## Background
We survey track for several railways and build our own measuring vehicles, about six a year. Hand-pushed instruments are slow and each records only one quantity. We need a self-propelled, battery-driven, remote-controlled rail measuring trolley. It carries our lasers, cameras, probes and clearance scanner over both rails in one pass.

## Goals
- Travel at 4 km/h or more, and climb and hold 3.5% on wet rail.
- Run for 3 hours at a mean 390 W from a 25.6 V supply.
- Keep each rail-profile laser over the middle of its rail head, also where the gauge is wide.
- Keep every wheel loaded on track twisted by 15 mm per metre.
- Weigh 150 kg at most, so that four people can set it on the track, and carry 15 kg of loose kit on top.
- Close its brakes within 0.5 s of a stop command or a control fault.
- Be towable if it fails.

## Constraints
- Track: gauge 1,435 mm, widened to 1,470 mm at worst; rail heads 1,500 mm apart, middle to middle. Wheels stand 1,360 mm back to back and 1,424 mm over the flanges, measured 10 mm below the tread as in EN 13715.
- A later metre-gauge version should reuse the main structure.
- The trolley must not connect the two rails electrically.
- On the track it is at most 2.0 m long, 2.0 m wide and 1.7 m high. In the van it is at most 1.2 m high.
- It works outdoors in rain and dust, and our crews repair it with hand tools.
- Cost aim: €40,000 each, without the measuring instruments.
- Our workshop machines, welds and assembles. Local firms supply castings, sheet work, mouldings, printing, coatings, electronics and stock sections.

**Design reasoning**

## What the track asks for

With 15 kg on top the trolley weighs 165 kg × 9.81 = 1,620 N, or 405 N a wheel. I count rail joints as double: 810 N. A hand on the mast counts as 150 N.

- **Grade:** 3.5% takes 57 N. That is 57 × 0.17 / 2 = 4.8 N·m at each of two driven wheels.
- **Twist:** 15 mm/m over the 1,228 mm wheelbase is 18 mm.
- **Wide gauge:** with one flange against its rail, the other rail's inner edge lies 1,470 − 712 = 758 mm from the trolley's middle. The nominal value is 717.5, so the laser must follow 40.5 mm outward.

## Choices that shape the trolley

| Problem | Chosen | Rejected, and why |
|---|---|---|
| Twist | Front beam swings on a central pin | A rigid frame leaves a wheel up to 18 mm in the air. Springs that keep half a wheel's load (44 N/mm each) let 150 kg bounce at 5.5 Hz under the instruments |
| Traction | Two driven front wheels | Four would halve the grip needed, but add two 3 kg gearmotors and two servo drives |
| Frame | Stock 45 × 45 profile and cut plate | A welded frame needs a fixture, and machining after welding |
| Laser position | Servo slide | A fixed laser needs a field 41 mm wider on the outside; a feeler on the rail wears |
| Van height | Folding mast | A lift-off mast has to be unplugged and aligned each time |

The cost aim decides the second and third rows.

## Four wheels on twisted rail

The rear beam is fixed to the frame. The front beam turns on a Ø20 pin held in a hitch plate and a bulkhead. Its lower edge meets the tie bars at ±2.08°, which is 54 mm across the rails. Two polymer bushes sit beside the plates. The front axle lies almost under the rear bush, which takes nearly all of the two wheels' 1,620 N: 4 MPa over 20 × 20 mm. Gussets tie the hitch's bars to the frame's spines.

Each beam has 4 mm sides and an 8 mm top. At the front beam's middle, 810 N × 0.75 m = 608 N·m puts about 9 MPa on the sides alone, beside the pin's hole.

Dowels fix each leg in the beam. One sits in a reamed hole and sets the gauge; the other sits in a slot and keeps the leg upright. A further slot, 217.5 mm inward, prepares the beam for metre gauge.

## Wheels that insulate and still drive

The tread is Ø340 and the wheel 105 wide, so 25 mm of tread stays on the rail at 1,470 gauge. Phenolic laminate lies on both sides of the wheel's disc. Six sleeved screws clamp it through disc springs, which make up for creep in the laminate. Three dowels in insulating bushes carry the torque: 40 N·m / (3 × 0.021 m) = 635 N each.

Two 6205 bearings stand 58 mm apart, partly inside the dished wheel. With the rail at the tread's outer end, 61.5 mm beyond the outer bearing, that bearing carries 810 × 119.5 / 58 = 1.7 kN from the rail's upward load alone. Its static rating is 7.8 kN.

## Travel drive and brakes

A 200 W servo with a 20:1 right-angle gearbox stands upright in each front leg. A 22:44 belt makes 40:1 in all. At 3,000 rpm the wheel turns at 75 rpm, which is 4.8 km/h. Rated torque is 20 N·m, four times what the grade needs. The belt pulls 20 / 0.056 = 357 N at rated torque and 714 N at peak, against 800 N allowed. The brakes can be released by hand for towing.

Grip is the limit, not torque. With half the weight on the driven wheels, 3.5% needs an adhesion of 0.07.

## Keeping the lasers on the rail heads

Each slide moves ±50 mm on two miniature rails. A 5 mm lead ball screw drives it at 100 mm/s with 150 N. That is 15 W of output from a 100 W servo. Two limit switches trip at about 47 mm, and rubber buffers end the stroke. A shutter running on a felt frame closes the cover's slot. Laser height is set by hand, ±30 mm, on dowels in slots.

## A mast that lies down

Two profile posts carry the scanner. A removable Ø25 brace holds them upright. With its upper knob out, the mast folds rearward, and its rubber buffers come to rest on the lid. A hand's 150 N, pushing rearward at the scanner, loads the brace with about 260 N; its tube would buckle at about 4 kN, and its end joints are to be tested.

## Materials and processes at six a year

No piece needs its own tooling.

| Pieces | Material | Process | What it asks of the shape |
|---|---|---|---|
| Beam, leg and mast plates, gussets, brackets | 6061-T6 | Laser, then drill, ream, tap | Flat outlines; fits machined afterwards |
| Slide bases, brackets, end caps, belt cases, tow jaw | 6061-T6 | Milling | Inside corners with a cutter's radius |
| Wheels | 7075-T6, hard anodised | Turning, then milling | One turned section, through windows |
| Axles, pivot pin | Stainless 420 | Turning; axles ground | Shoulders and circlip grooves |
| Hubs, spacers, probe housings | 6061-T6 | Turning | Round sections |
| Tub, lid, gable, panel, trays, curved guards, hoods, slide covers | 5052-H32 | Laser and bend | Constant thickness, bend reliefs |
| Profiles of frame, mast and sensor arms; handle and brace tubes | 6063-T6 | Sawn stock | Square cuts, tapped cores |
| Wheel insulation | Phenolic laminate | Turning | Rings, one with a spigot |
| Pressure rings; brace standoffs | Stainless 304; 303 | Laser; turning | Flat ring; round section |
| Control board | FR4 | Etching and placing, outside | Plain rectangle |
| Wiper; gaskets | Felt; foam | Laser | Flat strips and frames |
| Track camera holder | PETG | Filament printing | One section along its length |

Motors, gearboxes, linear guides, ball screws, bearings, seals, batteries, drives, computer and instruments are bought.

## Power, stopping and cables

Four 12.8 V, 40 Ah packs, two in series on each side, give 25.6 V × 80 Ah = 2,048 Wh. With a fifth lost to age and a fifth of the rest to cold, 2,048 × 0.8 × 0.8 = 1,311 Wh are left for the 1,170 Wh that 3 hours take. Packs of 25 Ah would hold 1,280 Wh when new and warm, and cold or age would use up their 9% to spare.

Two stop buttons and the radio act through a two-channel safety relay. It drops two contactors, the drives' torque and the brake supply. A drive trip or a hung computer cuts the relay's own supply.

Cables for the swinging beam leave through the deck's floor and hang in free loops. The loops of the laser leads also take up the lasers' own travel. The leads inside the lid end in one plug.

## Building and servicing it

1. Build hubs, legs, slides and electronics panel on the bench.
2. Join bulkhead, profiles, tub, gable and rear beam; add batteries and rail sensors.
3. Slide on the front beam, add the hitch plate, push in the pin, then tighten the plate.
4. Fit the electronics, lid, mast and brace; test the stops and calibrate.

With the brace swung down, the lid's four latches are opened and it is lifted, then unplugged; the GNSS antenna's outside lead to the rear beam must be freed too, and the GNSS receiver's lead, coiled on the lid, laid aside. Meanwhile the mast stands by its weight alone, and a light push could fold it onto the crew: a locking pin at its hinge isn't in the model yet and must be added. Each battery comes out sideways once its hold-down bar is off. The belt is tensioned by a jack screw and plucked through a port.

## Check against the brief

| Target | Verdict |
|---|---|
| 4 km/h | Met: 4.8 |
| 3.5% on wet rail | Climbing torque met: 20 N·m for 5.7 at today's 196 kg with kit. To hold, each motor's brake needs 5.7 / 40 = 0.14 N·m, which its maker must state; grip to be tested |
| 3 h at 390 W, 25.6 V | Met by the sum: 2,048 / 390 = 5.3 h with new, warm packs, and 1,311 / 390 = 3.36 h with cold, aged ones; to be tested in the cold |
| Lasers over rail heads | Reach met: about 47 mm, up to the limit switch, for 40.5; tracking to be tested |
| Twist 15 mm/m | Met: 54 / 1.228 = 44 mm/m |
| 150 kg | Missed: the pieces add up to about 181 kg, so four people lift 45 kg each, and the wheel loads above rise by 19%. Before release 31 kg, plus what the rear brakes add, must come out of plates, profiles, sheets and wheels, with their strength worked out again; whether they can spare it is still to be shown |
| 15 kg on top | To be tested on the 2 mm lid |
| Brakes within 0.5 s | To be tested; estimate 0.3 s |
| Towable | Tow jaw and hand-released brakes are there; the drag of the 40:1 drives is to be tested |
| Gauge and flanges | Met: 1,360 and 1,424 mm, 25 mm of tread left at 1,470 |
| Metre gauge | Beams, legs and cross arm prepared; clearances to be tested |
| Rails insulated | To be tested, wet |
| 2.0 × 2.0 × 1.7 m | Met: 1.78 long, 1.76 wide, about 1.53 high |
| 1.2 m in the van | Met: about 1.03 |
| Rain and dust | To be tested; the deck is ventilated through filters |
| Hand-tool repair | Missed for the wheel bearings, which need a press; most other units are screwed on. Crews must carry a spare hub, pressed together with its axle in the workshop, which they can swap with hand tools |
| €40,000 | Not costed; served by two driven wheels, stock profile and no tooling. Parts and workshop hours must be priced before release |

Weak spots, of which I accept only the last:
- Only the front wheels brake, so a short stop on wet rail is missed. Going down 3.5% at an adhesion of 0.08, braking from full speed takes about 18 m. Both rear wheels need spring-applied brakes too, dropped by the same safety relay and released by hand for towing; the encoder fills the near axle's end, so room must be made there. Their torque, their seat on the web, their supply and the way of their leads into the deck, where the near cable entry is full, are still to be worked out. Slowing at (0.08 − 0.035) × 9.81 = 0.44 m/s², the trolley then stops in about 3.3 m, counting 0.5 s of free rolling downhill before they close.
- The flanges are 25 mm high, lower than on full-size rail vehicles. Either the railways allow that, which is still to be settled with them, or the flange must grow beyond Ø390, and the wheel guards with it.
- The probe's conduit passes the laser by an estimated 9 mm at full height and swing.

I have yet to draw the rear brakes, the mast's locking pin and the lighter pieces into the model that follows, and it must not be released without them.

design.py (build123d, millimetres) builds the pieces and their assembly, and ends with product, the parts list, where each made piece names the folder of its shop programs. Its other words: bodies: what moves as one, the first standing still; joins: how the copies of a body hold; joints: a tree, each at 0 in the pose drawn; stops: copies that meet at the end of a range; couples: gears, screws, belts and cables; rolls: how it runs on the floor; cables: drawn only; order: each copy with the way it comes from, and how far; show: about six seconds of the product at work; along: threaded on before the wire is fixed; carries: the load of its use; yearly: how many are made in a year; spec: the ratings, loads, sizes and flows of such a product; drives: what moves each axis; tools: tool points with their payload. Part 1 of 6:

FILE: design.py
"""Self-propelled rail measuring trolley. x lies across the track, the mast end is -y, and the wheel flanges stand on z = 0."""
import math
from collections import defaultdict, namedtuple

from build123d import *

# Cut edges are broken: long plates and spokes are chamfered, small pieces tumbled; long blanks, before they are folded, and the sawn ends of long bars are brushed by hand.
# Every screw without a lock nut is set with medium thread lock. The deck's fixed seams get a bead of sealant

# Track and wheels
BACK_TO_BACK, RAIL_X = 1360, 750  # standard gauge: between the wheels' backs, and to the middle of a rail head
TREAD_D, FLANGE_D, TREAD_CONE = 340, 390, 1 / 40
FLANGE_T, FLANGE_ANGLE, FLANGE_WALL = 32, 70, 8  # EN 13715: 1424 over the flanges, 10 below the tread; their backs are hollow
WHEEL_W = 105
RIM_BORE, RECESS_D, DISC_Z, DISC_T, WHEEL_BORE = 330, 318, 80, 8, 25
SPOKES, SPOKE_W, SPOKE_OFFSET, SPOKE_RADII, WINDOW_R = 12, 13, 35, (62, 154), 4.5
WHEEL_PCD, WHEEL_SCREWS, WHEEL_HOLE, HUB_CAP_BORE = 40, 6, 7, 12
AXLE_Z, FRONT_AXLE_Y, REAR_AXLE_Y = FLANGE_D / 2, -618, 610

# Hubs, measured outward from the web's outer face
JOURNAL_D, SEAT_D, BEARING_W, BEARING_Z = 25, 52, 15, (2, 60)  # bearings 6205-2RS
PILOT_D, HOUSING_D, HOUSING_L, HOUSING_FLANGE_D, HOUSING_FLANGE_T, HOUSING_PCD = 58, 66, 82, 89, 8, 78
SEAL_D, SEAL_Z, AXLE_FLANGE_D, AXLE_FACE_Z, SPIGOT_D, AXLE_BORE = 50, 90, 56, 103, 20, (13, 105)
LIP_SEAL_D, LIP_SEAL_W = 40, 7  # shaft seal to DIN 3760, at the inboard end
STUB_D, PULLEY_Z, PULLEY_L, KEY_L = 20, -16, 34, 28
KEYS = {14: (5, 3, 2.3), 20: (6, 3.5, 2.8)}  # DIN 6885, by shaft: width, depth in the shaft, depth in the hub
INSULATOR_T, HUB_CAP_T, PRESSURE_RING_D, PRESSURE_RING_T = 3, 3, 52, 4  # the ring spreads the screws' 22 kN over the laminate: 14 MPa
DISC_SPRING_FREE, DISC_SPRING_FITTED = 1.55, 1.35  # DIN 6796: 3.7 kN each, of which 0.4 % of creep in the laminate takes a tenth
DRIVE_PCD, DRIVE_PINS, DRIVE_PIN_D, DRIVE_PIN_DEPTH, DRIVE_BUSH_D = 42, 3, 6, 10, 9  # dowels in insulating bushes carry the 40 N m: 635 N each, 15 MPa
FIT = 0.04  # a sliding fit's clearance, off the shaft
DOWEL_OVER = 0.012  # dowels to ISO 8734 are ground to m6, and pressed into reamed holes
DOWEL_FLOAT = 1  # of two dowels far apart one stands in a milled slot, with this much room each way along their line
EDGE_BREAK = 0.3

# Travel drive: HTD 8M belt, 480 long; it pulls 357 N at rated and 714 N at peak torque, and bears 800
BELT_PITCH, BELT_W, BELT_TEETH, PINION_TEETH, PULLEY_TEETH, BELT_C, BELT_SLANT = 8, 20, 60, 22, 44, 104.2, 45
CASE_RADII, CASE_WALL, CASE_DEPTH, CASE_FLOOR, CASE_EAR_R = (60, 33), 3, 42, 6, 6.5
CASE_EAR_HOLE = 7  # the case shifts 1 each way on its screws, which tensions the belt
CASE_EARS = [(u, k * v) for u, v in ((0, 66), (76, 49)) for k in (1, -1)]
JACK_POST, JACK_LUG, JACK_RISE = (28, 66), (42, 54), 5  # a screw in the upper lug bears on a screw's head in the web, and shifts the case
BELT_PORT = (45, 38)  # the belt is plucked through it
GEARBOX_W, GEARBOX_PILOT, GEARBOX_PCD, GEARBOX_SHAFT, GEARBOX_PLUG = 60, 40, 52, 14, (0, 90, -76)

# End beams and legs
FRONT_Y, REAR_Y = -690, 612
BEAM_X, BEAM_W, BEAM_TOP, BEAM_BOTTOM, BELLY_Z, SIDE_T, TOP_T = 560, 110, 650, 452, 409, 4, 8
BEAM_INSIDE = BEAM_W / 2 - SIDE_T
TOP_SCREWS = [s * (218 + 27 * k) for s in (-1, 1) for k in range(13)]
OVALS, OVAL = [s * x for s in (-1, 1) for x in (45, 155, 250, 358, 460)], (70, 44)
UPPER_SLOT, LOWER_SLOT = (50, 545, 572), (290, 545, 472)  # from x, to x, height; they set the gauge, but the legs are pinned at 1435 and are no joint
LEG_BOLTS = [(537, UPPER_SLOT[2]), (270, UPPER_SLOT[2]), (537, LOWER_SLOT[2])]
CHEEK_T, KNEE, FOOT_Z, SHORT_FOOT_Z, LEG_SPACER_D = 8, (665, 437), 128, 335, 18
CHEEK_TOP = [(250, 550), (250, 617), (315, 617), (332, 600), (575, 600), KNEE]
CHEEK_BELLY = [(505, 455), (430, 455)]
CHEEK_RELIEF = [(404, 468), (404, 514), (318, 514)]  # the short cheek passes the spine's screw on its way to metre gauge
LONG_CHEEK_WINDOW = [(288, 562), (288, 548), (420, 481), (520, 481), (520, 562)]
SHORT_CHEEK_WINDOWS = [[(300, 582), (300, 545), (325, 532), (424, 532), (424, 480), (518, 480), (518, 582)], [(532, 440), (572, 353), (622, 353), (622, 440)]]
GAUGE_PIN, METRE_GAUGE, SPARE_HOLES = (297, 603), 217.5, [(205, 442), (205, 627)]
LEG_DOWEL_D, LEG_DOWEL_L, LEG_DOWEL_X, LEG_DOWEL_Z, EAR_R = 6, 16, 510, 625, 12  # two dowels fix each leg in the beam's outer side: the gauge holds within 1
LEG_DOWEL_HOLES = [(LEG_DOWEL_X - k * METRE_GAUGE, LEG_DOWEL_Z) for k in range(3)]  # the outer pair is for standard gauge, the inner pair for metre gauge
LEG_DOWELS = LEG_DOWEL_HOLES[:2]
LEG_INSIDE = BEAM_INSIDE - CHEEK_T
WEB_X, WEB_T, WEB_TOP, WEB_ARM_Y = 654, 12, 435, 235
WEB_MID = WEB_X - WEB_T / 2
WEB_BOLTS, CHEEK_SCREWS = [145 + 53 * k for k in range(6)], (346, 361, 420)
WEB_DOWELS, WEB_DOWEL_D = [sum(WEB_BOLTS[:2]) / 2, sum(WEB_BOLTS[-2:]) / 2], 4  # they fix the web on the long cheek
GUARD_R, GUARD_T, GUARD_X, GUARD_FLAT, GUARD_WRAP, GUARD_TAIL = FLANGE_D / 2 + 5, 3, 765, 106, 75, 25  # rolled about the axle
GUARD_Z = AXLE_Z + GUARD_R + GUARD_T
GUARD_SCREWS, REAR_GUARD_SCREWS = [(-702, 380), (-640, 380)], (458, 497, 536)
MUDGUARD_X, MUDGUARD_W, MUDGUARD_SCREWS = 710, 86, (668, 695)
HOOD_Y, HOOD_X, HOOD_SCREWS = (225, 440), 600, (250, 332.5, 415)
STRAP, STRAP_T, STRAP_X = (70, 34), 5, 712  # it lies under the seam between hood and rear guard
STRAP_HOLES = [(j * 26, k * 9) for j in (-1, 1) for k in (-1, 1)]
HANDLE_X, HANDLE_Y, HANDLE_D, HANDLE_H, STANCHION_W, STANCHION_T, STANCHION_FOOT, HANDLE_SOCKET = (304, 515), 15, 25, 60, 36, 22, 42, 14
STOP_BUTTON, STOP_RECESS, BOX_POST, CAMERA_POST = (527, 28), (30, 3), (100, 0), (-100, 32)  # the recess leaves the 5 of panel that the button takes
STOP_HOLE, TARGET_PEG = 22.3, (540, -2)

# Pendulum of the front beam
PIVOT_Z, PIN_D, BUSH_D, PIVOT_HUB_D, PIVOT_SPIGOT_D, PIVOT_SPIGOT_L = 495, 20, 23, 54, 35, 7
PIVOT_SCREWS, PIN_FLANGE_D, PIN_FLANGE_T, PIN_PCD = (22.5, -22.5), 56, 8, 42
HITCH_Y, HITCH_T, TIE_BAR, HANGER_Y = -758, 8, (170, 379.5), 35
JAW_Z, JAW_H, JAW_T, JAW_W, JAW_BACK, JAW_R, TOW_BASE_W, TOW_BASE_T = 402, 54, 12, 60, 17, 8.5, 112, 8  # one piece: it takes the front's 860 N in a sling lift
JAW_REACH, JAW_HOLE, EYE_REACH, EYE_D, EYE_HOLE = 42, 30, 83, 42, 22
JAW_SCREWS = [(j * 46, k * 18) for j in (-1, 1) for k in (-1, 1)]
GUSSET_T, GUSSET_TIE_Y, GUSSET_SPINE_Y = 5, (-730, -675, -620), (-565, -495, -425)  # they take the axle's 220 N m from the tie bars to the spines

# Frame of stock profile 45 x 45 light, slot 10: slots 12.5 deep, core for M12
P, P_SLOT, P_LIP, P_CORE, P_FLOOR, KEY_HOLE = 45, 10.2, 4.5, 10.2, 10, 7.5
STUD_L = 12  # an M8 stud that goes into a hammer nut
BULKHEAD_Y, BULKHEAD_T = -592, 6
GABLE_Y, GABLE_WALL_Y, GABLE_SHELF_Z = 405, 513, 610  # it steps back between the members, and so closes the deck behind display and socket
DECK_X, MEMBER, SPINE = 430, (407.5, 627.5), (170, 500.5)
MEMBER_L = REAR_Y - BEAM_W / 2 - BULKHEAD_Y
SHEET_T, TUB_X, TUB_Z, TUB_FLANGE, TUB_SCREWS = 2, 428, 545, 36, (-500, -120, 310)
TUB_END_X, TUB_END_H, TUB_END_SCREWS, TUB_END_SCREW_Z = 385, 20, (-340, -170, 0, 170, 340), 558  # flanges, screwed to bulkhead and gable
HATCH_AT, HATCH, EARTH_STUDS, EYE_BOLT_Y = (228, 580), (30, 36), [(367, 561), (-329, 568)], 485
LID_Y, LID_TOP, LID_CREASE, LID_SLOPE, LID_SKIRT_Z = (-602, 518), 756, 178, 16, 657
LID_EDGE_Z = LID_TOP - (DECK_X - LID_CREASE) * math.tan(math.radians(LID_SLOPE))
GASKET_T, GASKET_FREE, FRONT_GASKET_W, REAR_GASKET_W = 4, 6, 8, 6  # foam, squeezed by a third
EDGE_SQUEEZE = 1.5  # by a quarter on the gable's thin edge
LID_BAR, SKIRT_SCREW_Z, SKIRT_SCREWS, LATCH_Y = (8, 20), 666, [-545 + 100 * k for k in range(9)], (-295, 375)
KEEPER_SCREWS = [y + k * 12 for y in LATCH_Y for k in (-1, 1)]

# On the lid; places on the near slope are (up the slope from its edge, y)
DISPLAY, DISPLAY_GLASS, DISPLAY_RIM, DISPLAY_DEPTH, DISPLAYS = (234, 400), (196, 344), 18, 34, [(137, -207), (137, 283)]
DISPLAY_SCREWS = [(j * (DISPLAY[0] / 2 - 8), k * 140) for j in (-1, 1) for k in (-1, 1)]
BUTTONS = {"red": [(158, 56), (245, 20)], "white": [(187, 56), (216, 20)], "green": [(216, 56), (245, 56)], "amber": [(158, 20), (187, 20)]}
KEY_SWITCH, SOCKETS, BUTTON_HOLE = (88, 38), [(240, -432), (240, 499)], 19.2
BEACON, BEACON_SCREWS, PUCK = (25, 251), (45, -45), (-28, -523)
ANTENNA, ANTENNA_SCREWS, FIN = (185, 40), (70, -70), (225, -320)  # on the far slope

ENTRY_Y, ENTRY_Z, ENTRY_PORTS, CONDUIT_Y = -35, 575, [-45, -27, -9, 9, 27, 45], -205
GROMMETS = {"Large": (40, 32, SHEET_T), "Small": (16, 12, SHEET_T), "Bulkhead": (25, 19, BULKHEAD_T), "Gable": (25, 19, SHEET_T)}  # hole, bore, wall
FRONT_GROMMET, MAST_PORT, REAR_PORT, ISOLATOR, DRIVER_HOLE = (330, -530), (70, 700), (-100, 690), (130, 680), 13
FAN_W, FAN_T, FAN_PITCH, FAN_HOLE, FILTER_T = 120, 25, 105, 116, 12  # a 120 mm fan blows filtered air in; it leaves by a second filter in the floor
FAN_AT, FLOOR_VENT = (0, 682), (330, -380)

ARM_X, ARM_Y, ARM_Z, TIE_END = 800, -248.5, 455.5, 275
CAMERA, CAMERA_RISE, CAMERA_ARM_X, BRACKET_T = (745, -20), 15, 790, 8
CAMERA_D, CAMERA_TUBE_D, CAMERA_TUBE_WALL, CAMERA_L, CAMERA_PAD, CAMERA_PORT_R = 100, 94, 2.5, 180, 50, 40.5
CAMERA_SCREWS, CAMERA_PORTS, CAMERA_BACK, FRONT_CAP_T, REAR_CAP_T, WINDOW_D = (30, -30), (0, 120, 240), 45, 22, 12, 62
CAMERA_ARM_Y = CAMERA[1] + CAMERA_PAD + BRACKET_T + P / 2
PROBE, PROBE_D, PROBE_WALL, PROBE_Z, PROBE_L, PROBE_CAP_H, COLLAR_H, PROBE_HOOD_L = (765, -156), 100, 4, 275, 180, 48, 30, 140
PROBE_SEAL_H = 9.2  # free; it is squeezed to 8
CLAMP_Z, CLAMP_T, CLAMP_R, CLAMP_SCREWS, CLAMP_EAR = 365, 20, 62, (20, -20), (72, 12)
HANGER_L, LIGHT_ARM_Y, LIGHT_X, LIGHT_L, LIGHT_Y, LIGHT_Z, LIGHT_SCREWS = 55, 172.5, 620, 250, 195, 208, (30, -30)
LIGHT_TOP, LIGHT_AIM = 47, 53  # the window throws its line forward, onto the rail under the camera
LIGHT_ARM_Z = ARM_Z - P - HANGER_L
PROFILER, PROFILER_SCREWS, PROFILER_BOLT_Z = (325, 303), (60, -60), 343

# Centring slide: x outward from the carriage's middle, z rearward from the base's face
SLIDE, STROKE, LEAD, LIFT = (645, -478, 390), 50, 5, 30
BASE_X, BASE_W, BASE_T, SLIDE_H, SCREW_Z, END_CAP_T, END_CAP_SPIGOT, SLIDE_PLATE_T = (-185, 105), 86, 10, 72, 51, 20, 4, 10
RAIL_Y, RAIL_L, RAIL_SCREWS, BLOCK_X, BLOCK_H, BLOCK_HOLES = 24, 200, (-80, -40, 0, 40, 80), 22.5, 16, (10, 12.5)  # MGN15: pitch 40, ends 20
LAND_Y, LAND_Z = RAIL_Y - 7.5, BASE_T + 1  # the rails lie against its milled shoulders, and the support plate straddles it
CARRIAGE_L, CARRIAGE_T, NUT_D, NUT_PCD = 88, 8, 24, 32
NUT_BLOCK_L, NUT_FOOT_W, NUT_FOOT_T, NUT_NECK_W = 34, 72, 9, 44
OVERRUN = 7  # past each end of the stroke, for the buffer to give
COVER_SLOT, WIPER_T, WIPER_W, SHUTTER = (NUT_BLOCK_L + 2 * (STROKE + OVERRUN), 46), 3, 8, (260, 62)  # the shutter runs with the carriage on a felt frame, and keeps the slot shut
CARRIAGE_Z, SHUTTER_Z = BASE_T + BLOCK_H, SLIDE_H + SHEET_T + WIPER_T - 0.5
NUT_BLOCK_Z, GUIDE_Z = CARRIAGE_Z + CARRIAGE_T, SHUTTER_Z + SHEET_T
NUT_BLOCK_SCREWS, GUIDE_SCREWS = ([(j * x, k * y) for j in (-1, 1) for k in (-1, 1)] for x, y in ((8, 30), (10, 17)))
BLOCK_SCREWS = [(i * BLOCK_X + j * BLOCK_HOLES[0], k * RAIL_Y + m * BLOCK_HOLES[1]) for i in (-1, 1) for j in (-1, 1) for k in (-1, 1) for m in (-1, 1)]
PLATE_SCREWS, END_CAP_DOWELS, COVER_SCREWS, LIMIT_SOCKET = (28, -28), (14, -14), (-150, -30, 70), (31, 58)
ARM_L, ARM_T, ARM_W, ARM_STATIONS, ARM_SCREWS, BASE_STATIONS, BASE_SCREWS = 72, 10, 44, (27, 62), (13, -13), (34, 62), (10, -10)  # the bracket that holds it to the web
SWITCH_X, SWITCH_H, SWITCH_SCREW = 91, 13.5, 7  # the carriage's edge reaches a switch's face 3 before the buffer, 1.5 above it
SUPPORT_X, SUPPORT_D, SUPPORT_PCD, SERVO_PILOT, SERVO_PCD = -115, 28, 35, 30, 46
GUIDE_T, LASER_PLATE_T, KNOBS, LASER_SCREWS = 8, 6, [(24, -95), (-24, -95)], [(j * 70, k * 25) for j in (-1, 1) for k in (-1, 1)]
GUIDE_PINS, GUIDE_SLOT_W = [(0, -5), (0, -95)], 6.04  # two dowels in milled slots keep the laser upright within 0.02 degrees
LASER = (-155, 120, 60, 92)  # from x, to x, depth, height
LASER_Y = SLIDE[1] + GUIDE_Z + GUIDE_T + LASER_PLATE_T

# Mast
POST_X, POST_Y, POST_Z, CROSSBAR_Z = 137.5, -757.5, (658, 1305), 880
HINGE, FOOT_L, LUG_X, LUG_T, LUG_SCREWS = (-649, 705), 113, 164.7, 12, (675, 715)
REST_Y, REST_W, REST_T, REST_SCREWS, SADDLE_T, SADDLE_L = -716, 36, 20, (9, -9), 20, 100
REST_Z = HINGE[1] - P / 2
MAST_CAMERA_Y, MAST_CAMERA_Z, HOLDER_SCREWS, OBSTACLE_Z, OBSTACLE_SCREWS = REST_Y - CAMERA_RISE, 775, (692, 714), 612, (22, -22)
HINGE_L, HINGE_BOSS = 80, (34, 18)
MAST_CLIPS = (1010, 1160)
BUFFERS, BUFFER_H = [(-1, 935), (-1, 1120), (1, 935), (1, 1200)], 35
MAST_TOP_T, WEDGE_T, WEDGE_SCREWS, SCANNER_PLATE_T, SEAT_SCREWS = 8, 20, (5, 105), 8, (-25, 60)
SCANNER_Z, SCANNER_ROLL, SCANNER_Y, SCANNER = 1365, 21, -720, (235, 195, 128)
SCANNER_SCREWS = [(k * 65, y) for k in (-1, 1) for y in (-90, -165)]
STANDOFF_L, BALL_W, BRACE_D, BRACE_WALL, BRACE_END = 42, 14, 25, 2, 26
BRACE_LOW = Vector(-DECK_X - STANDOFF_L - BALL_W / 2, 325, MEMBER[1])
BRACE_HIGH = Vector(-POST_X - P / 2 - STANDOFF_L - BALL_W / 2, POST_Y, 1272)
BRACE_L = round((BRACE_HIGH - BRACE_LOW).length - 2 * (BRACE_END + 4))

# Small sensors
TRACK_CAMERA, TRACK_HOLDER_Y, TRACK_HOLDER_L, TRACK_HOLDER_SCREWS, LIMITER_D = (-110, 310), -750, 70, (-735, -695), 9.2
TRACK_CAMERA_L, LEVEL_L, LEVEL_X, LEVEL_AT = 78, 88, 10, (-715, 258)
LEVEL_SCREWS, LEVEL_BRACKET_SCREWS = (12, -12), (368, 398)  # the inclinometer has its own bracket on the hitch plate
REAR_POST_D, REAR_POST_L, BOX_POST_L, REAR_ARM_L = 22, 210, 90, 92

TRAY_Y, TRAY_L, TRAY_Z, TRAY_T, TRAY_LIP, TRAY_SCREWS = -22.5, 406, 370, 3, 20, (-231, -208, 208, 231)
TRAY_CHEEK_T, TRAY_CHEEK_Y, TRAY_EAR_H = 8, 193, 36  # a cheek at each end ties the floor to the back, beside the screws in the spine
PACK, PACK_SOCKET_Z, PACK_PLAY, PACK_LEAD_Y = (175, 181, 140), 122, 0.3, 267.5
PACK_X, PACK_Y = SPINE[0] + P / 2 + TRAY_T + PACK_PLAY + PACK[0] / 2, [TRAY_Y + k * (PACK[1] / 2 + 0.05) for k in (-1, 1)]
HOLD_X, HOLD_SCREWS = PACK_X - 35, [k * (PACK[1] + 3 + PACK_PLAY) for k in (-1, 1)]
PANEL, PANEL_Y, PANEL_T, PANEL_RIM, MOUNT_H, MOUNT_STUD = (480, 800), -70, 3, 28, 15, 12  # all four edges are folded up
PANEL_Z = TUB_Z + SHEET_T + MOUNT_H + PANEL_T
MOUNTS = [(j * SPINE[0], y) for j in (-1, 1) for y in (-446, -143, 160)]  # each stands on a pillar on a spine, so the tub's floor carries nothing
PILLAR_D, PILLAR_H = 20, TUB_Z - SPINE[1] - P / 2
UNITS = {  # size, and places on the panel
    "Computer": ((170, 230, 65), [(120, 10)]), "Network switch": ((90, 170, 35), [(-100, 40)]), "Radio": ((80, 90, 30), [(-100, 235)]),
    "Converter": ((70, 110, 35), [(0, 235)]), "Fuse block": ((90, 100, 45), [(120, 240)]), "Contactor": ((60, 70, 60), [(197, -210), (127, -210)]),
    "Safety relay": ((45, 100, 70), [(60, -205)]), "Servo drive": ((75, 110, 30), [(x, -360) for x in (-150, -50, 50, 150)]),
    "Drive fuses": ((60, 70, 40), [(-10, -45)]), "Terminal block": ((50, 110, 35), [(-195, 70)]), "Lid socket": ((70, 110, 30), [(-10, 80)]),
    "Charge diode": ((40, 60, 25), [(200, 240)])}
PANEL_WINDOWS = [(-195, -230, 56, 110), (-185, -58, 76, 100), (-190, 245, 66, 130), (-92, -98, 84, 44), (-70, -270, 150, 22), (150, -276, 130, 20),
                 (212, -365, 28, 130), (-212, -365, 28, 130), (0, -445, 260, 14)]  # x, y, width, length
BOARD, BOARD_AT, BOARD_T, BOARD_RISE = (160, 100), (-70, -200), 1.6, 10
BOARD_HOLES = [(j * (BOARD[0] / 2 - 5), k * (BOARD[1] / 2 - 5)) for j in (-1, 1) for k in (-1, 1)]
BOARD_ROWS = {-42: {"near limits": -52, "far limits": -32, "obstacle": -12, "distance": 8, "encoder": 28},  # y: each header's x
              42: {"buttons": -45, "stop": -22, "watchdog": 4, "near light": 34, "far light": 47, "beacon": 60}}
TRIGGERED = ("laser", "camera", "profile", "probe")  # on each side; each has a header and a driver channel of its own
BOARD_HEADERS = ({name: (u, v) for v, row in BOARD_ROWS.items() for name, u in row.items()} | {"supply": (-72, 12), "link": (73, 16), "scanner trigger": (73, -34)}
                 | {f"near {name} trigger": (73, 4 - 9.5 * k) for k, name in enumerate(TRIGGERED)}
                 | {f"far {name} trigger": (38 + 9.2 * k, -42) for k, name in enumerate(TRIGGERED)})

PITCH = {3: 0.5, 4: 0.7, 5: 0.8, 6: 1, 8: 1.25, 10: 1.5, 12: 1.75}
CLEAR = {3: 3.4, 4: 4.5, 5: 5.5, 6: 6.6, 8: 9, 12: 13}
EAST, WEST, AFT, FORE, UP, DOWN = (1, 0, 0), (-1, 0, 0), (0, 1, 0), (0, -1, 0), (0, 0, 1), (0, 0, -1)
SIDES = {"near": -1, "far": 1}
LOW = (Align.CENTER, Align.CENTER, Align.MIN)
HIGH = (Align.CENTER, Align.CENTER, Align.MAX)


# ---------------------------------------------------------------- features that many pieces share

Drilled = namedtuple("Drilled", "at along d depth tap tap_depth pitch countersink ream", defaults=[None] * 5)


def spot(at, up=UP, x=None):
    return Plane(origin=at, x_dir=x, z_dir=up).location


def polar(radius, degrees):
    return radius * math.cos(math.radians(degrees)), radius * math.sin(math.radians(degrees))


def circle_of(pcd, count, start=0):
    return [polar(pcd / 2, start + 360 * k / count) for k in range(count)]


def both(half):
    """A right half outline, and its mirror image."""
    return half + [(-x, y) for x, y in reversed(half)]


def tapped(size, thread, along, spots):
    """Blind threads; the drill goes three pitches deeper."""
    return [Drilled(at, along, round(size - PITCH[size], 1), math.ceil(thread + 3 * PITCH[size]), size, thread) for at in spots]


def tapped_through(size, t, spots):
    """Threads through a plate, from its top face."""
    return [Drilled((*at, t), DOWN, round(size - PITCH[size], 1), t + 4, size, t + 3) for at in spots]


def plain(d, length, along, spots):
    return [Drilled(at, along, d, length + 3) for at in spots]


def reamed(d, depth, along, spots):
    return [Drilled(at, along, d - 0.2, depth + 1, ream=d) for at in spots]


def countersunk(size, t, spots):
    return [Drilled((*at, t), DOWN, CLEAR[size], t + 3, countersink=round(2.24 * size + 0.2, 1)) for at in spots]


def drill(holes):
    """Cuts the holes of a table from the piece that is being built."""
    cutters = []
    for h in holes:
        r = (h.ream or h.d) / 2
        mouth = [(h.tap / 2, 0), (h.tap / 2, h.tap_depth), (r, h.tap_depth)] if h.tap else [(h.countersink / 2, 0), (r, h.countersink / 2 - r)] if h.countersink else [(r, 0)]
        cutters.append(spot(h.at, h.along) * turned([(0, 0), *mouth, (r, h.depth), (0, h.depth + 0.6 * r)]))
    add(cutters, mode=Mode.SUBTRACT)


def pierce(d, spots):
    """Round holes in the sketch that is being drawn."""
    with Locations(*spots):
        Circle(d / 2, mode=Mode.SUBTRACT)


def rounded(corners, radius):
    with BuildSketch() as outline:
        Polygon(*corners, align=None)
        fillet(outline.vertices(), radius)
    return outline.sketch.face() if outline.sketch.face().normal_at().Z > 0 else -outline.sketch.face()


def turned(section):
    """A solid of revolution about z, from (radius, z) corners."""
    with BuildPart() as body:
        with BuildSketch(Plane.XZ):
            Polygon(*section, align=None)
        revolve(axis=Axis.Z)
    return body.part


def ring(bore, outside, z0, z1, edge=0.4):
    """The section of a ring with broken outer edges."""
    return [(bore / 2, z0), (outside / 2 - edge, z0), (outside / 2, z0 + edge), (outside / 2, z1 - edge), (outside / 2 - edge, z1), (bore / 2, z1)]


def bend_radius(t):
    return t if t < 3 else t + 1


def folded(corners, t, plane, inside=None):
    """The section of a bent sheet, from the corners of one face; the sheet lies to their left."""
    face, inside = [Vector(at) for at in corners], inside or bend_radius(t)
    lefts = [Vector(UP).cross(b - a).normalized() for a, b in zip(face, face[1:])]
    other = [at + (a + b) * t / (1 + a.dot(b)) for at, a, b in zip(face, lefts[:1] + lefts, lefts + lefts[-1:])]
    bends = [(p, q) if a.cross(b).Z > 0 else (q, p) for p, q, a, b in zip(face[1:], other[1:], lefts, lefts[1:])]
    with BuildSketch(plane) as section:
        Polygon(*face, *other[::-1], align=None)
        for side, radius in zip(zip(*bends), (inside + t, inside)):
            fillet([v for v in section.vertices() if any((Vector(v) - at).length < 0.01 for at in side)], radius)
    return section.sketch


def rod(d, z0, z1, mode=Mode.ADD):
    with Locations((0, 0, z0)):
        Cylinder(d / 2, z1 - z0, align=LOW, mode=mode)


def block(x, y, z, mode=Mode.ADD):
    """A box between the given limits."""
    with Locations((x[0], y[0], z[0])):
        Box(x[1] - x[0], y[1] - y[0], z[1] - z[0], align=Align.MIN, mode=mode)


def sockets(d, depth, along, spots):
    """Flat-bottomed holes in a bought unit."""
    with Locations(*[spot(at, along) for at in spots]):
        Cylinder(d / 2, depth, align=LOW, mode=Mode.SUBTRACT)


# ---------------------------------------------------------------- wheels and hubs

def on_flange(r, under=0):
    """A point of the flange's working face, or so far under it."""
    return r, FLANGE_T - under - (r - TREAD_D / 2 - 10) / math.tan(math.radians(FLANGE_ANGLE))


def on_tread(z):
    return TREAD_D / 2 + (RAIL_X - BACK_TO_BACK / 2 - z) * TREAD_CONE, z


TIP_R, HOLLOW_R = FLANGE_D / 2, FLANGE_D / 2 - FLANGE_WALL
WHEEL_SECTION = [
    (WHEEL_BORE / 2, DISC_Z), (RIM_BORE / 2 - 4, DISC_Z), (RIM_BORE / 2, DISC_Z - 4), (RIM_BORE / 2, FLANGE_T + 3), on_flange(RIM_BORE / 2 + 4, FLANGE_WALL),
    on_flange(HOLLOW_R - 3, FLANGE_WALL), (HOLLOW_R, 19), (HOLLOW_R, 1), (HOLLOW_R + 1, 0),
    (TIP_R - 4, 0), (TIP_R, 4), (TIP_R, 19), (TIP_R - 2, 25), on_flange(TIP_R - 6), on_flange(TREAD_D / 2 + 6), (TREAD_D / 2 + 2.5, 37), on_tread(43),
    on_tread(WHEEL_W - 2), (TREAD_D / 2 - 3, WHEEL_W), (RECESS_D / 2 + 2, WHEEL_W), (RECESS_D / 2, WHEEL_W - 2),
    (RECESS_D / 2, DISC_Z + DISC_T + 4), (RECESS_D / 2 - 4, DISC_Z + DISC_T), (WHEEL_BORE / 2, DISC_Z + DISC_T)]
WHEEL_CIRCLE, DRIVE_CIRCLE = circle_of(WHEEL_PCD, WHEEL_SCREWS), circle_of(DRIVE_PCD, DRIVE_PINS, 180 / WHEEL_SCREWS)
WHEEL_HOLES = (plain(WHEEL_HOLE, DISC_T, DOWN, [(*at, DISC_Z + DISC_T) for at in WHEEL_CIRCLE])  # each takes an insulating sleeve
               + reamed(DRIVE_BUSH_D, DISC_T + 3, DOWN, [(*at, DISC_Z + DISC_T) for at in DRIVE_CIRCLE]))


def spoke_window():
    with BuildSketch() as windows:
        Circle(SPOKE_RADII[1])
        Circle(SPOKE_RADII[0], mode=Mode.SUBTRACT)
        with PolarLocations(0, SPOKES), Locations((0, SPOKE_OFFSET)):
            Rectangle(TREAD_D / 2, SPOKE_W, align=(Align.MIN, Align.CENTER), mode=Mode.SUBTRACT)
        fillet(windows.vertices(), WINDOW_R)
    return windows.faces().sort_by(Axis.X)[-1]


def make_wheel():
    window = spoke_window()
    with BuildPart() as wheel:
        add(turned(WHEEL_SECTION))
        with BuildSketch(Plane.XY.offset(DISC_Z)):
            with PolarLocations(0, SPOKES):
                add(window)
        extrude(amount=DISC_T, mode=Mode.SUBTRACT)
        drill(WHEEL_HOLES)
    return wheel.part


PULLEY_END = PULLEY_Z - PULLEY_L
AXLE_END, JOURNAL_R = PULLEY_END - 2.8, (JOURNAL_D + 0.01) / 2  # ground to k6
AXLE_SECTION = [
    (0, AXLE_END), (STUB_D / 2 - 0.5, AXLE_END), (STUB_D / 2, AXLE_END + 0.5),
    (STUB_D / 2, PULLEY_END - 1.3), (9.5, PULLEY_END - 1.3), (9.5, PULLEY_END), (STUB_D / 2, PULLEY_END),  # groove to DIN 471, 20
    (STUB_D / 2, PULLEY_Z), (JOURNAL_D / 2 - 1, PULLEY_Z), (JOURNAL_R, PULLEY_Z + 1),
    (JOURNAL_R, BEARING_Z[0] - 1.3), (11.95, BEARING_Z[0] - 1.3), (11.95, BEARING_Z[0]), (JOURNAL_R, BEARING_Z[0]),  # groove to DIN 471, 25
    (JOURNAL_R, BEARING_Z[1] + BEARING_W), (16, BEARING_Z[1] + BEARING_W), (16, HOUSING_L + 0.5), (SEAL_D / 2 - 1, HOUSING_L + 0.5), (SEAL_D / 2, HOUSING_L + 1.5),
    (SEAL_D / 2, SEAL_Z), (AXLE_FLANGE_D / 2, SEAL_Z), (AXLE_FLANGE_D / 2, AXLE_FACE_Z - 0.5), (AXLE_FLANGE_D / 2 - 0.5, AXLE_FACE_Z),
    ((SPIGOT_D - FIT) / 2, AXLE_FACE_Z), ((SPIGOT_D - FIT) / 2, AXLE_FACE_Z + 9), (SPIGOT_D / 2 - 1, AXLE_FACE_Z + 10), (0, AXLE_FACE_Z + 10)]
AXLE_HOLES = (tapped(5, 12, DOWN, [(*at, AXLE_FACE_Z) for at in WHEEL_CIRCLE]) + [Drilled((0, 0, AXLE_FACE_Z + 10), DOWN, *AXLE_BORE)]
              + reamed(DRIVE_PIN_D, DRIVE_PIN_DEPTH, DOWN, [(*at, AXLE_FACE_Z) for at in DRIVE_CIRCLE]))
KEY_Z = PULLEY_Z - PULLEY_L / 2


def key_floor(shaft):
    return shaft / 2 - KEYS[shaft][1]


def keyway(shaft, z):
    with BuildSketch(Plane.YZ.offset(key_floor(shaft))) as outline, Locations((0, z)):
        SlotOverall(KEY_L, KEYS[shaft][0], rotation=90)
    return outline.sketch


def make_axle():
    with BuildPart() as axle:
        add(turned(AXLE_SECTION))
        extrude(keyway(STUB_D, KEY_Z), STUB_D / 2, mode=Mode.SUBTRACT)
        drill(AXLE_HOLES)
    return axle.part


CLIP_Z, LIP_SEAL_Z = BEARING_Z[1] + BEARING_W, LIP_SEAL_W + 0.5 - WEB_T
HOUSING_SECTION = [
    (LIP_SEAL_D / 2 + 0.4, -WEB_T), (PILOT_D / 2 - 0.7, -WEB_T), ((PILOT_D - FIT) / 2, 0.7 - WEB_T), ((PILOT_D - FIT) / 2, 0), (HOUSING_FLANGE_D / 2, 0),
    (HOUSING_FLANGE_D / 2, HOUSING_FLANGE_T - 0.5), (HOUSING_FLANGE_D / 2 - 0.5, HOUSING_FLANGE_T), (HOUSING_D / 2, HOUSING_FLANGE_T),
    (HOUSING_D / 2, HOUSING_L - 0.5), (HOUSING_D / 2 - 0.5, HOUSING_L), (SEAT_D / 2 + 0.5, HOUSING_L), (SEAT_D / 2, HOUSING_L - 0.5),
    (SEAT_D / 2, CLIP_Z + 2.15), (27.5, CLIP_Z + 2.15), (27.5, CLIP_Z), (SEAT_D / 2, CLIP_Z),  # groove to DIN 472, 52
    (SEAT_D / 2, BEARING_Z[0]), (23, BEARING_Z[0]), (23, -2), (18, -2), (18, LIP_SEAL_Z), (LIP_SEAL_D / 2, LIP_SEAL_Z), (LIP_SEAL_D / 2, 1 - WEB_T)]
HOUSING_CIRCLE = circle_of(HOUSING_PCD, 4, 45)
HOUSING_HOLES = plain(CLEAR[6], HOUSING_FLANGE_T, UP, [(*at, 0) for at in HOUSING_CIRCLE])


def make_bearing_housing():
    with BuildPart() as housing:
        add(turned(HOUSING_SECTION))
        drill(HOUSING_HOLES)
    return housing.part


SPACER_L = BEARING_Z[1] - BEARING_Z[0] - BEARING_W
INNER_SPACER_SECTION = ring(JOURNAL_D + 0.2, 31, 0, SPACER_L)
OUTER_SPACER_SECTION = ring(46, SEAT_D - 0.2, 0, SPACER_L)


def make_inner_spacer():
    return turned(INNER_SPACER_SECTION)


def make_outer_spacer():
    return turned(OUTER_SPACER_SECTION)


INSULATOR_SECTION = [(SPIGOT_D / 2, 0), (AXLE_FLANGE_D / 2, 0), (AXLE_FLANGE_D / 2, INSULATOR_T), ((WHEEL_BORE - FIT) / 2, INSULATOR_T),
                     ((WHEEL_BORE - FIT) / 2, INSULATOR_T + 7), (WHEEL_BORE / 2 - 0.5, INSULATOR_T + 7.5), (SPIGOT_D / 2, INSULATOR_T + 7.5)]
INSULATOR_HOLES = plain(CLEAR[5], INSULATOR_T, UP, [(*at, 0) for at in WHEEL_CIRCLE]) + plain(DRIVE_PIN_D + 0.2, INSULATOR_T, UP, [(*at, 0) for at in DRIVE_CIRCLE])
HUB_CAP_SECTION = ring(HUB_CAP_BORE, AXLE_FLANGE_D, 0, HUB_CAP_T)
HUB_CAP_HOLES = plain(CLEAR[5], HUB_CAP_T, UP, [(*at, 0) for at in WHEEL_CIRCLE])
DRIVE_BUSH_SECTION = ring(DRIVE_PIN_D + 0.1, DRIVE_BUSH_D - FIT, 0, DISC_T - 0.2)


def make_insulator():  # keeps the trolley from bridging track circuits
    with BuildPart() as insulator:
        add(turned(INSULATOR_SECTION))
        drill(INSULATOR_HOLES)
    return insulator.part


def make_hub_cap():
    with BuildPart() as cap:
        add(turned(HUB_CAP_SECTION))
        drill(HUB_CAP_HOLES)
    return cap.part


def make_pressure_ring():
    with BuildPart() as pressure_ring:
        with BuildSketch():
            Circle(PRESSURE_RING_D / 2)
            pierce(HUB_CAP_BORE, [(0, 0)])
            pierce(CLEAR[5], WHEEL_CIRCLE)
        extrude(amount=PRESSURE_RING_T)
    return pressure_ring.part


def make_drive_bush():
    return turned(DRIVE_BUSH_SECTION)


def belt_room(grow=0):
    """The outline round both pulleys."""
    big, small = (r + grow for r in CASE_RADII)
    slant = math.degrees(math.acos((big - small) / BELT_C))
    a, b = polar(big, slant), polar(small, slant)
    with BuildSketch() as room:
        with BuildLine():
            ThreePointArc(a, (-big, 0), (a[0], -a[1]))
            Line((a[0], -a[1]), (BELT_C + b[0], -b[1]))
            ThreePointArc((BELT_C + b[0], -b[1]), (BELT_C + small, 0), (BELT_C + b[0], b[1]))
            Line((BELT_C + b[0], b[1]), a)
        make_face()
    return room.sketch


GEARBOX_CIRCLE = [(BELT_C + u, v) for u, v in circle_of(GEARBOX_PCD, 4)]
CASE_H = CASE_FLOOR + CASE_DEPTH
CASE_HOLES = ([Drilled((0, 0, 0), UP, 18.5, CASE_FLOOR + 6, 20, CASE_FLOOR + 4, 1.5), Drilled((*BELT_PORT, 0), UP, 14.5, CASE_FLOOR + 6, 16, CASE_FLOOR + 4, 1.5)]
              + [Drilled((JACK_LUG[1], k * JACK_POST[1], CASE_H - JACK_RISE), WEST, 4.2, 16, 5, 15) for k in (-1, 1)])


def make_belt_case():
    with BuildPart() as case:
        with BuildSketch():
            add(belt_room(CASE_WALL))
            with Locations(*CASE_EARS):
                Circle(CASE_EAR_R)
            with Locations((sum(JACK_LUG) / 2, 0)):
                RectangleRounded(JACK_LUG[1] - JACK_LUG[0], 2 * JACK_POST[1] + 14, 1.5)
            offset(amount=8.5)
            offset(amount=-8.5)  # the inside corners keep the cutter's round
            pierce(CASE_EAR_HOLE, CASE_EARS)
            pierce(CLEAR[5], GEARBOX_CIRCLE)
            pierce(GEARBOX_PILOT, [(BELT_C, 0)])
        extrude(amount=CASE_H)
        with BuildSketch(Plane.XY.offset(CASE_FLOOR)):
            add(belt_room())
        extrude(amount=CASE_DEPTH, mode=Mode.SUBTRACT)
        drill(CASE_HOLES)
    return case.part


# ---------------------------------------------------------------- end beams and legs; the plates are drawn in the trolley's x or y, and z

FRAME_BOLTS = [(s * x, z) for s in (-1, 1) for x, z in (MEMBER, SPINE)]
BEAM_SIDE_HOLES = reamed(LEG_DOWEL_D, SIDE_T + 3, DOWN, [(s * LEG_DOWEL_HOLES[1][0], LEG_DOWEL_Z, SIDE_T) for s in (-1, 1)])  # the middle hole sets either gauge
BEAM_SIDE_SLOTS = [(s * x, z) for s in (-1, 1) for x, z in LEG_DOWEL_HOLES[::2]]  # these keep the leg upright


def dowel_slot(d, at, rotation=0):
    with BuildSketch() as slot, Locations(at):
        SlotCenterToCenter(2 * DOWEL_FLOAT, d + FIT, rotation=rotation)
    return slot.sketch


def make_beam_side():
    with BuildPart() as side:
        with BuildSketch():
            add(rounded(both([(262, BELLY_Z), (296, BEAM_BOTTOM), (BEAM_X, BEAM_BOTTOM), (BEAM_X, BEAM_TOP)]), 3))
            for x0, x1, z in (UPPER_SLOT, LOWER_SLOT):
                with Locations(((x0 + x1) / 2, z), (-(x0 + x1) / 2, z)):
                    SlotCenterToCenter(x1 - x0, CLEAR[8], mode=Mode.SUBTRACT)
            pierce(CLEAR[4], [(x, BEAM_TOP - TOP_T / 2) for x in TOP_SCREWS] + [(x, PIVOT_Z) for x in PIVOT_SCREWS])
            pierce(CLEAR[12], FRAME_BOLTS)
            pierce(CLEAR[8], [(s * (GAUGE_PIN[0] - shift), GAUGE_PIN[1]) for s in (-1, 1) for shift in (0, METRE_GAUGE)])
            pierce(CLEAR[6], [(s * x, z) for s in (-1, 1) for x, z in SPARE_HOLES])
            pierce(PIVOT_SPIGOT_D, [(0, PIVOT_Z)])  # milled to fit the hub
            for at in BEAM_SIDE_SLOTS:
                add(dowel_slot(LEG_DOWEL_D, at), mode=Mode.SUBTRACT)
        extrude(amount=SIDE_T)
        drill(BEAM_SIDE_HOLES)
    return side.part


TARGET_PEGS = [(s * TARGET_PEG[0], TARGET_PEG[1]) for s in (-1, 1)]
BEAM_TOP_HOLES = [h for k in (-1, 1) for h in tapped(4, 10, (0, -k, 0), [(x, k * BEAM_INSIDE, TOP_T / 2) for x in TOP_SCREWS])] + tapped_through(6, TOP_T, TARGET_PEGS)


def make_beam_top():
    with BuildPart() as top:
        with BuildSketch():
            Rectangle(2 * BEAM_X, 2 * BEAM_INSIDE)
            with Locations(*[(x, 0) for x in OVALS]):
                SlotOverall(*OVAL, rotation=90, mode=Mode.SUBTRACT)
            pierce(CLEAR[8], [(s * x, -HANDLE_Y) for s in (-1, 1) for x in HANDLE_X] + [BOX_POST, CAMERA_POST])
            pierce(STOP_HOLE, [(s * STOP_BUTTON[0], STOP_BUTTON[1]) for s in (-1, 1)])  # panel hole to IEC 60947-5-1
        extrude(amount=TOP_T)
        sockets(*STOP_RECESS, UP, [(s * STOP_BUTTON[0], STOP_BUTTON[1], 0) for s in (-1, 1)])
        drill(BEAM_TOP_HOLES)
    return top.part


LONG_CHEEK_HOLES = (tapped_through(8, CHEEK_T, [GAUGE_PIN]) + reamed(LEG_DOWEL_D, CHEEK_T + 3, DOWN, [(*at, CHEEK_T) for at in LEG_DOWELS])
                    + reamed(WEB_DOWEL_D, CHEEK_T + 3, DOWN, [(WEB_MID, WEB_DOWELS[0], CHEEK_T)]))
LONG_CHEEK_SLOT = (WEB_MID, WEB_DOWELS[1])  # for the web's upper dowel


def make_long_cheek():
    with BuildPart() as cheek:
        with BuildSketch():
            add(rounded(CHEEK_BELLY + CHEEK_TOP + [(KNEE[0], FOOT_Z + 8), (KNEE[0] - 8, FOOT_Z), (618, FOOT_Z)], 3))
            with Locations(*[(x, z - EAR_R) for x, z in LEG_DOWELS]):
                SlotCenterToCenter(2 * EAR_R, 2 * EAR_R, rotation=90)  # an ear for each dowel
            add(rounded(LONG_CHEEK_WINDOW, 6), mode=Mode.SUBTRACT)
            pierce(CLEAR[8], LEG_BOLTS)
            pierce(CLEAR[6], [(WEB_MID, z) for z in WEB_BOLTS])
            add(dowel_slot(WEB_DOWEL_D, LONG_CHEEK_SLOT, 90), mode=Mode.SUBTRACT)
        extrude(amount=CHEEK_T)
        drill(LONG_CHEEK_HOLES)
    return cheek.part


SHORT_CHEEK_HOLES = tapped(4, 10, WEST, [(WEB_X - WEB_T, z, CHEEK_T / 2) for z in CHEEK_SCREWS])


def make_short_cheek():  # it ends above the belt case
    with BuildPart() as cheek:
        with BuildSketch():
            add(rounded(CHEEK_BELLY + CHEEK_RELIEF + CHEEK_TOP + [(WEB_X - WEB_T, KNEE[1]), (WEB_X - WEB_T, SHORT_FOOT_Z), (560, SHORT_FOOT_Z)], 2))
            for window in SHORT_CHEEK_WINDOWS:
                add(rounded(window, 6), mode=Mode.SUBTRACT)
            pierce(CLEAR[8], LEG_BOLTS)
        extrude(amount=CHEEK_T)
        drill(SHORT_CHEEK_HOLES)
    return cheek.part


LEG_SPACER_SECTION = ring(0, LEG_SPACER_D, 0, 2 * LEG_INSIDE, 0.5)
LEG_SPACER_HOLES = tapped(8, 20, UP, [(0, 0, 0)]) + tapped(8, 20, DOWN, [(0, 0, 2 * LEG_INSIDE)])


def make_leg_spacer():
    with BuildPart() as spacer:
        add(turned(LEG_SPACER_SECTION))
        drill(LEG_SPACER_HOLES)
    return spacer.part


def on_case(u, v):
    """The y and z of a point of the belt case."""
    along, across = polar(1, 180 - BELT_SLANT), polar(1, 90 - BELT_SLANT)
    return FRONT_AXLE_Y + u * along[0] + v * across[0], AXLE_Z + u * along[1] + v * across[1]


FRONT_WEB_Y, REAR_WEB_Y = FRONT_Y - LEG_INSIDE, REAR_Y + LEG_INSIDE
FRONT_SHORT_Y, REAR_SHORT_Y = FRONT_Y + LEG_INSIDE + CHEEK_T / 2, REAR_Y - LEG_INSIDE - CHEEK_T / 2
HOOD_Z, ENCODER_ARM = GUARD_Z + GUARD_T, 50
SLIDE_BOLTS, SLIDE_DOWELS = [(SLIDE[1] - y, SLIDE[2] + v) for y in ARM_STATIONS for v in ARM_SCREWS], [(SLIDE[1] - y, SLIDE[2]) for y in ARM_STATIONS]
THROUGH_BOLT, *SLIDE_SCREWS = SLIDE_BOLTS  # the upper rear one goes in from outside, and has a nut
FRONT_WEB_HOLES = (
    tapped_through(6, WEB_T, [(FRONT_AXLE_Y + u, AXLE_Z + v) for u, v in HOUSING_CIRCLE] + SLIDE_SCREWS)
    + plain(CLEAR[6], WEB_T, DOWN, [(*THROUGH_BOLT, WEB_T)])
    + tapped_through(8, WEB_T, [on_case(*JACK_POST)])
    + tapped_through(5, WEB_T, [on_case(*ear) for ear in CASE_EARS] + GUARD_SCREWS)
    + plain(CLEAR[4], WEB_T, DOWN, [(FRONT_SHORT_Y, z, WEB_T) for z in CHEEK_SCREWS])
    + tapped(6, 14, EAST, [(FRONT_WEB_Y, z, WEB_T / 2) for z in WEB_BOLTS])
    + reamed(WEB_DOWEL_D, CHEEK_T, EAST, [(FRONT_WEB_Y, z, WEB_T / 2) for z in WEB_DOWELS])
    + reamed(6, WEB_T + 3, DOWN, [(*at, WEB_T) for at in SLIDE_DOWELS]))

REAR_WEB_HOLES = (
    tapped_through(6, WEB_T, [(REAR_AXLE_Y + u, AXLE_Z + v) for u, v in HOUSING_CIRCLE])
    + tapped_through(5, WEB_T, [(REAR_AXLE_Y - ENCODER_ARM, AXLE_Z)])
    + plain(CLEAR[4], WEB_T, DOWN, [(REAR_SHORT_Y, z, WEB_T) for z in CHEEK_SCREWS])
    + plain(CLEAR[6], WEB_T, DOWN, [(PROFILER[0] + v, PROFILER_BOLT_Z, WEB_T) for v in PROFILER_SCREWS])
    + tapped(6, 14, WEST, [(REAR_WEB_Y, z, WEB_T / 2) for z in WEB_BOLTS if abs(z - AXLE_Z) > PILOT_D / 2])
    + reamed(WEB_DOWEL_D, CHEEK_T, WEST, [(REAR_WEB_Y, z, WEB_T / 2) for z in WEB_DOWELS])
    + tapped(6, 25, FORE, [(y, GUARD_Z, WEB_T / 2) for y in HOOD_SCREWS + REAR_GUARD_SCREWS]))


def make_front_web():
    with BuildPart() as web:
        with BuildSketch():
            add(rounded([(FRONT_WEB_Y, FOOT_Z), (-585, FOOT_Z), (-555, 165), (-540, 235), (SLIDE[1] - 0.5, 345), (SLIDE[1] - 0.5, WEB_TOP), (FRONT_WEB_Y, WEB_TOP)], 2))
            for window in ([(-625, 305), (-580, 283), (-545, 268), (-501, 352), (-625, 352)], [(-708, 318), (-660, 318), (-660, 364), (-708, 364)]):
                add(rounded(window, 8), mode=Mode.SUBTRACT)
            pierce(PILOT_D, [(FRONT_AXLE_Y, AXLE_Z)])
        extrude(amount=WEB_T)
        drill(FRONT_WEB_HOLES)
    return web.part


def make_rear_web():  # its arm carries the profile sensor
    with BuildPart() as web:
        with BuildSketch():
            add(rounded([(REAR_WEB_Y, FOOT_Z), (REAR_WEB_Y, WEB_TOP), (557, WEB_TOP), (557, GUARD_Z), (WEB_ARM_Y, GUARD_Z), (WEB_ARM_Y, 322), (440, 322), (545, 160), (575, FOOT_Z)], 2))
            add(rounded([(535, 250), (622, 250), (622, 400), (585, 400), (585, 335), (545, 335), (545, 358), (410, 358), (410, 342), (470, 342)], 6), mode=Mode.SUBTRACT)
            add(rounded([(280, 333), (370, 333), (370, 361), (280, 361)], 6), mode=Mode.SUBTRACT)
            pierce(PILOT_D, [(REAR_AXLE_Y, AXLE_Z)])
        extrude(amount=WEB_T)
        drill(REAR_WEB_HOLES)
    return web.part


def guard_section(axle_y, x):
    """Flat from the trolley's end to the axle, then rolled down round the wheel toward the middle."""
    inward, reach = math.copysign(1, -axle_y), (GUARD_R + GUARD_T) * math.tan(math.radians(GUARD_WRAP / 2))
    run, drop = polar(reach + GUARD_TAIL, GUARD_WRAP)
    corners = [(axle_y + inward * (reach + run), GUARD_Z - drop), (axle_y + inward * reach, GUARD_Z), (axle_y - inward * GUARD_FLAT, GUARD_Z)]
    return folded(corners if inward > 0 else corners[::-1], GUARD_T, Plane.YZ.offset(x), GUARD_R)


def make_far_guard():
    front, edge = FRONT_AXLE_Y - GUARD_FLAT, WEB_X + 10
    with BuildPart() as guard:
        extrude(guard_section(FRONT_AXLE_Y, edge), GUARD_X - edge, dir=EAST)
        extrude(folded([(WEB_X + 20, GUARD_Z), (WEB_X, GUARD_Z), (WEB_X, GUARD_Z - 28)], GUARD_T, Plane.XZ.offset(-front)), GUARD_FLAT - 8, dir=AFT)
        chamfer(guard.edges().filter_by(Axis.Z).group_by(Axis.X)[-1].sort_by(Axis.Y)[0], 32)
        sockets(CLEAR[5], GUARD_T, EAST, [(WEB_X, y, z) for y, z in GUARD_SCREWS])
    return guard.part


def make_near_guard():
    with BuildPart() as guard:
        add(make_far_guard())
        mirror(about=Plane.YZ, mode=Mode.REPLACE)
    return guard.part


def make_mudguard():  # it hangs under the rear guard
    with BuildPart() as guard:
        extrude(guard_section(REAR_AXLE_Y, 0), MUDGUARD_W / 2, both=True)
        sockets(CLEAR[6], GUARD_T, DOWN, [(0, y, GUARD_Z) for y in MUDGUARD_SCREWS])
    return guard.part


SEAM_Y = HOOD_Y[1] + 0.5
STRAP_SCREWS = [(STRAP_X + u, SEAM_Y + v) for u, v in STRAP_HOLES]
STRAP_THREADS = tapped_through(4, STRAP_T, STRAP_HOLES)


def make_rear_guard():
    with BuildPart() as guard:
        with BuildSketch():
            seam, leg_front, leg_back = HOOD_Y[1] + 1, REAR_Y - BEAM_W / 2 - 3, REAR_Y + BEAM_W / 2
            add(rounded([(HOOD_X, seam), (GUARD_X, seam), (720, 715), (KNEE[0], 760), (620, 760), (620, leg_back), (KNEE[0] + 1, leg_back), (KNEE[0] + 1, leg_front), (HOOD_X, leg_front)], 3))
            pierce(CLEAR[6], [(WEB_MID, y) for y in REAR_GUARD_SCREWS] + [(MUDGUARD_X, y) for y in MUDGUARD_SCREWS])
            pierce(CLEAR[4], [(x, y) for x, y in STRAP_SCREWS if y > SEAM_Y])
        extrude(amount=GUARD_T)
    return guard.part


def make_sensor_hood():
    """It has the strap's holes at both ends, so that it serves either side."""
    length = HOOD_Y[1] - HOOD_Y[0]
    with BuildPart() as hood:
        extrude(folded([(GUARD_X, -34), (GUARD_X, 0), (HOOD_X, 0)], GUARD_T, Plane.XZ), length / 2, both=True)
        sockets(CLEAR[6], GUARD_T, DOWN, [(WEB_MID, y - HOOD_SCREWS[1], 0) for y in HOOD_SCREWS])
        sockets(CLEAR[4], GUARD_T, DOWN, [(x, k * (y - HOOD_SCREWS[1]), 0) for k in (-1, 1) for x, y in STRAP_SCREWS if y < SEAM_Y])
    return hood.part


def make_seam_strap():
    with BuildPart() as strap:
        with BuildSketch():
            RectangleRounded(*STRAP, 4)
        extrude(amount=STRAP_T)
        drill(STRAP_THREADS)
    return strap.part


STANCHION_HOLES = tapped(8, 20, AFT, [(0, 0, STANCHION_T / 2)])


def make_stanchion():
    with BuildPart() as stanchion:
        with BuildSketch() as outline:
            Polygon(*both([(STANCHION_FOOT / 2, 0), (STANCHION_FOOT / 2, 4), (STANCHION_W / 2, 9), (STANCHION_W / 2, HANDLE_H)]), align=None)
            fillet(outline.vertices().group_by(Axis.Y)[2], 7)
            with Locations((0, HANDLE_H)):
                Circle(STANCHION_W / 2)
        extrude(amount=STANCHION_T)
        sockets(HANDLE_D + 0.2, HANDLE_SOCKET, DOWN, [(0, HANDLE_H, STANCHION_T)])
        drill(STANCHION_HOLES)
    return stanchion.part


HANDLE_L, HANDLE_WALL = HANDLE_X[1] - HANDLE_X[0] - STANCHION_T + 2 * HANDLE_SOCKET, 2


def make_handle_tube():
    with BuildPart() as tube:
        rod(HANDLE_D, 0, HANDLE_L)
        rod(HANDLE_D - 2 * HANDLE_WALL, 0, HANDLE_L, Mode.SUBTRACT)
    return tube.part


# ---------------------------------------------------------------- pendulum and tow hitch

BUSH_FLANGE_T, SPIGOT_R = 1.5, (PIVOT_SPIGOT_D - FIT) / 2
HUB_ENDS = (-BEAM_INSIDE - PIVOT_SPIGOT_L, BULKHEAD_Y - BULKHEAD_T - FRONT_Y - BUSH_FLANGE_T - 0.2)  # its rear spigot reaches the bulkhead


def hub_half(k, end):
    return [(BUSH_D / 2, end - 0.7 * k), (BUSH_D / 2 + 0.7, end), (SPIGOT_R - 0.7, end), (SPIGOT_R, end - 0.7 * k), (SPIGOT_R, k * BEAM_INSIDE), (PIVOT_HUB_D / 2, k * BEAM_INSIDE)]


PIVOT_HUB_SECTION = hub_half(1, HUB_ENDS[1]) + hub_half(-1, HUB_ENDS[0])[::-1]
PIVOT_HUB_HOLES = [h for k in (-1, 1) for h in tapped(4, 10, (0, 0, -k), [(x, 0, k * BEAM_INSIDE) for x in PIVOT_SCREWS])]


def make_pivot_hub():
    with BuildPart() as hub:
        add(turned(PIVOT_HUB_SECTION))
        drill(PIVOT_HUB_HOLES)
    return hub.part


PIN_GRIP, PIN_R, PIN_CIRCLE = BULKHEAD_Y + 0.3 - HITCH_Y, (PIN_D - FIT) / 2, circle_of(PIN_PCD, 3, 90)
PIN_L = PIN_GRIP + 10
PIN_SECTION = [(0, -PIN_L), (PIN_R - 2.5, -PIN_L), (PIN_R, 6 - PIN_L),  # its nose finds the holes
               (PIN_R, -PIN_GRIP - 1.3), (9.5, -PIN_GRIP - 1.3), (9.5, -PIN_GRIP), (PIN_R, -PIN_GRIP),  # groove to DIN 471, 20
               (PIN_R, 0), (PIN_FLANGE_D / 2, 0), (PIN_FLANGE_D / 2, PIN_FLANGE_T - 1), (PIN_FLANGE_D / 2 - 1, PIN_FLANGE_T), (0, PIN_FLANGE_T)]
PIN_HOLES = plain(CLEAR[6], PIN_FLANGE_T, DOWN, [(*at, PIN_FLANGE_T) for at in PIN_CIRCLE])
PULLER_HOLE = tapped(10, 16, DOWN, [(0, 0, PIN_FLANGE_T)])


def make_pivot_pin():
    with BuildPart() as pin:
        add(turned(PIN_SECTION))
        drill(PIN_HOLES + PULLER_HOLE)
    return pin.part


GUSSET_BOLTS = [(y, TIE_BAR[1]) for y in GUSSET_TIE_Y] + [(y, SPINE[1]) for y in GUSSET_SPINE_Y]
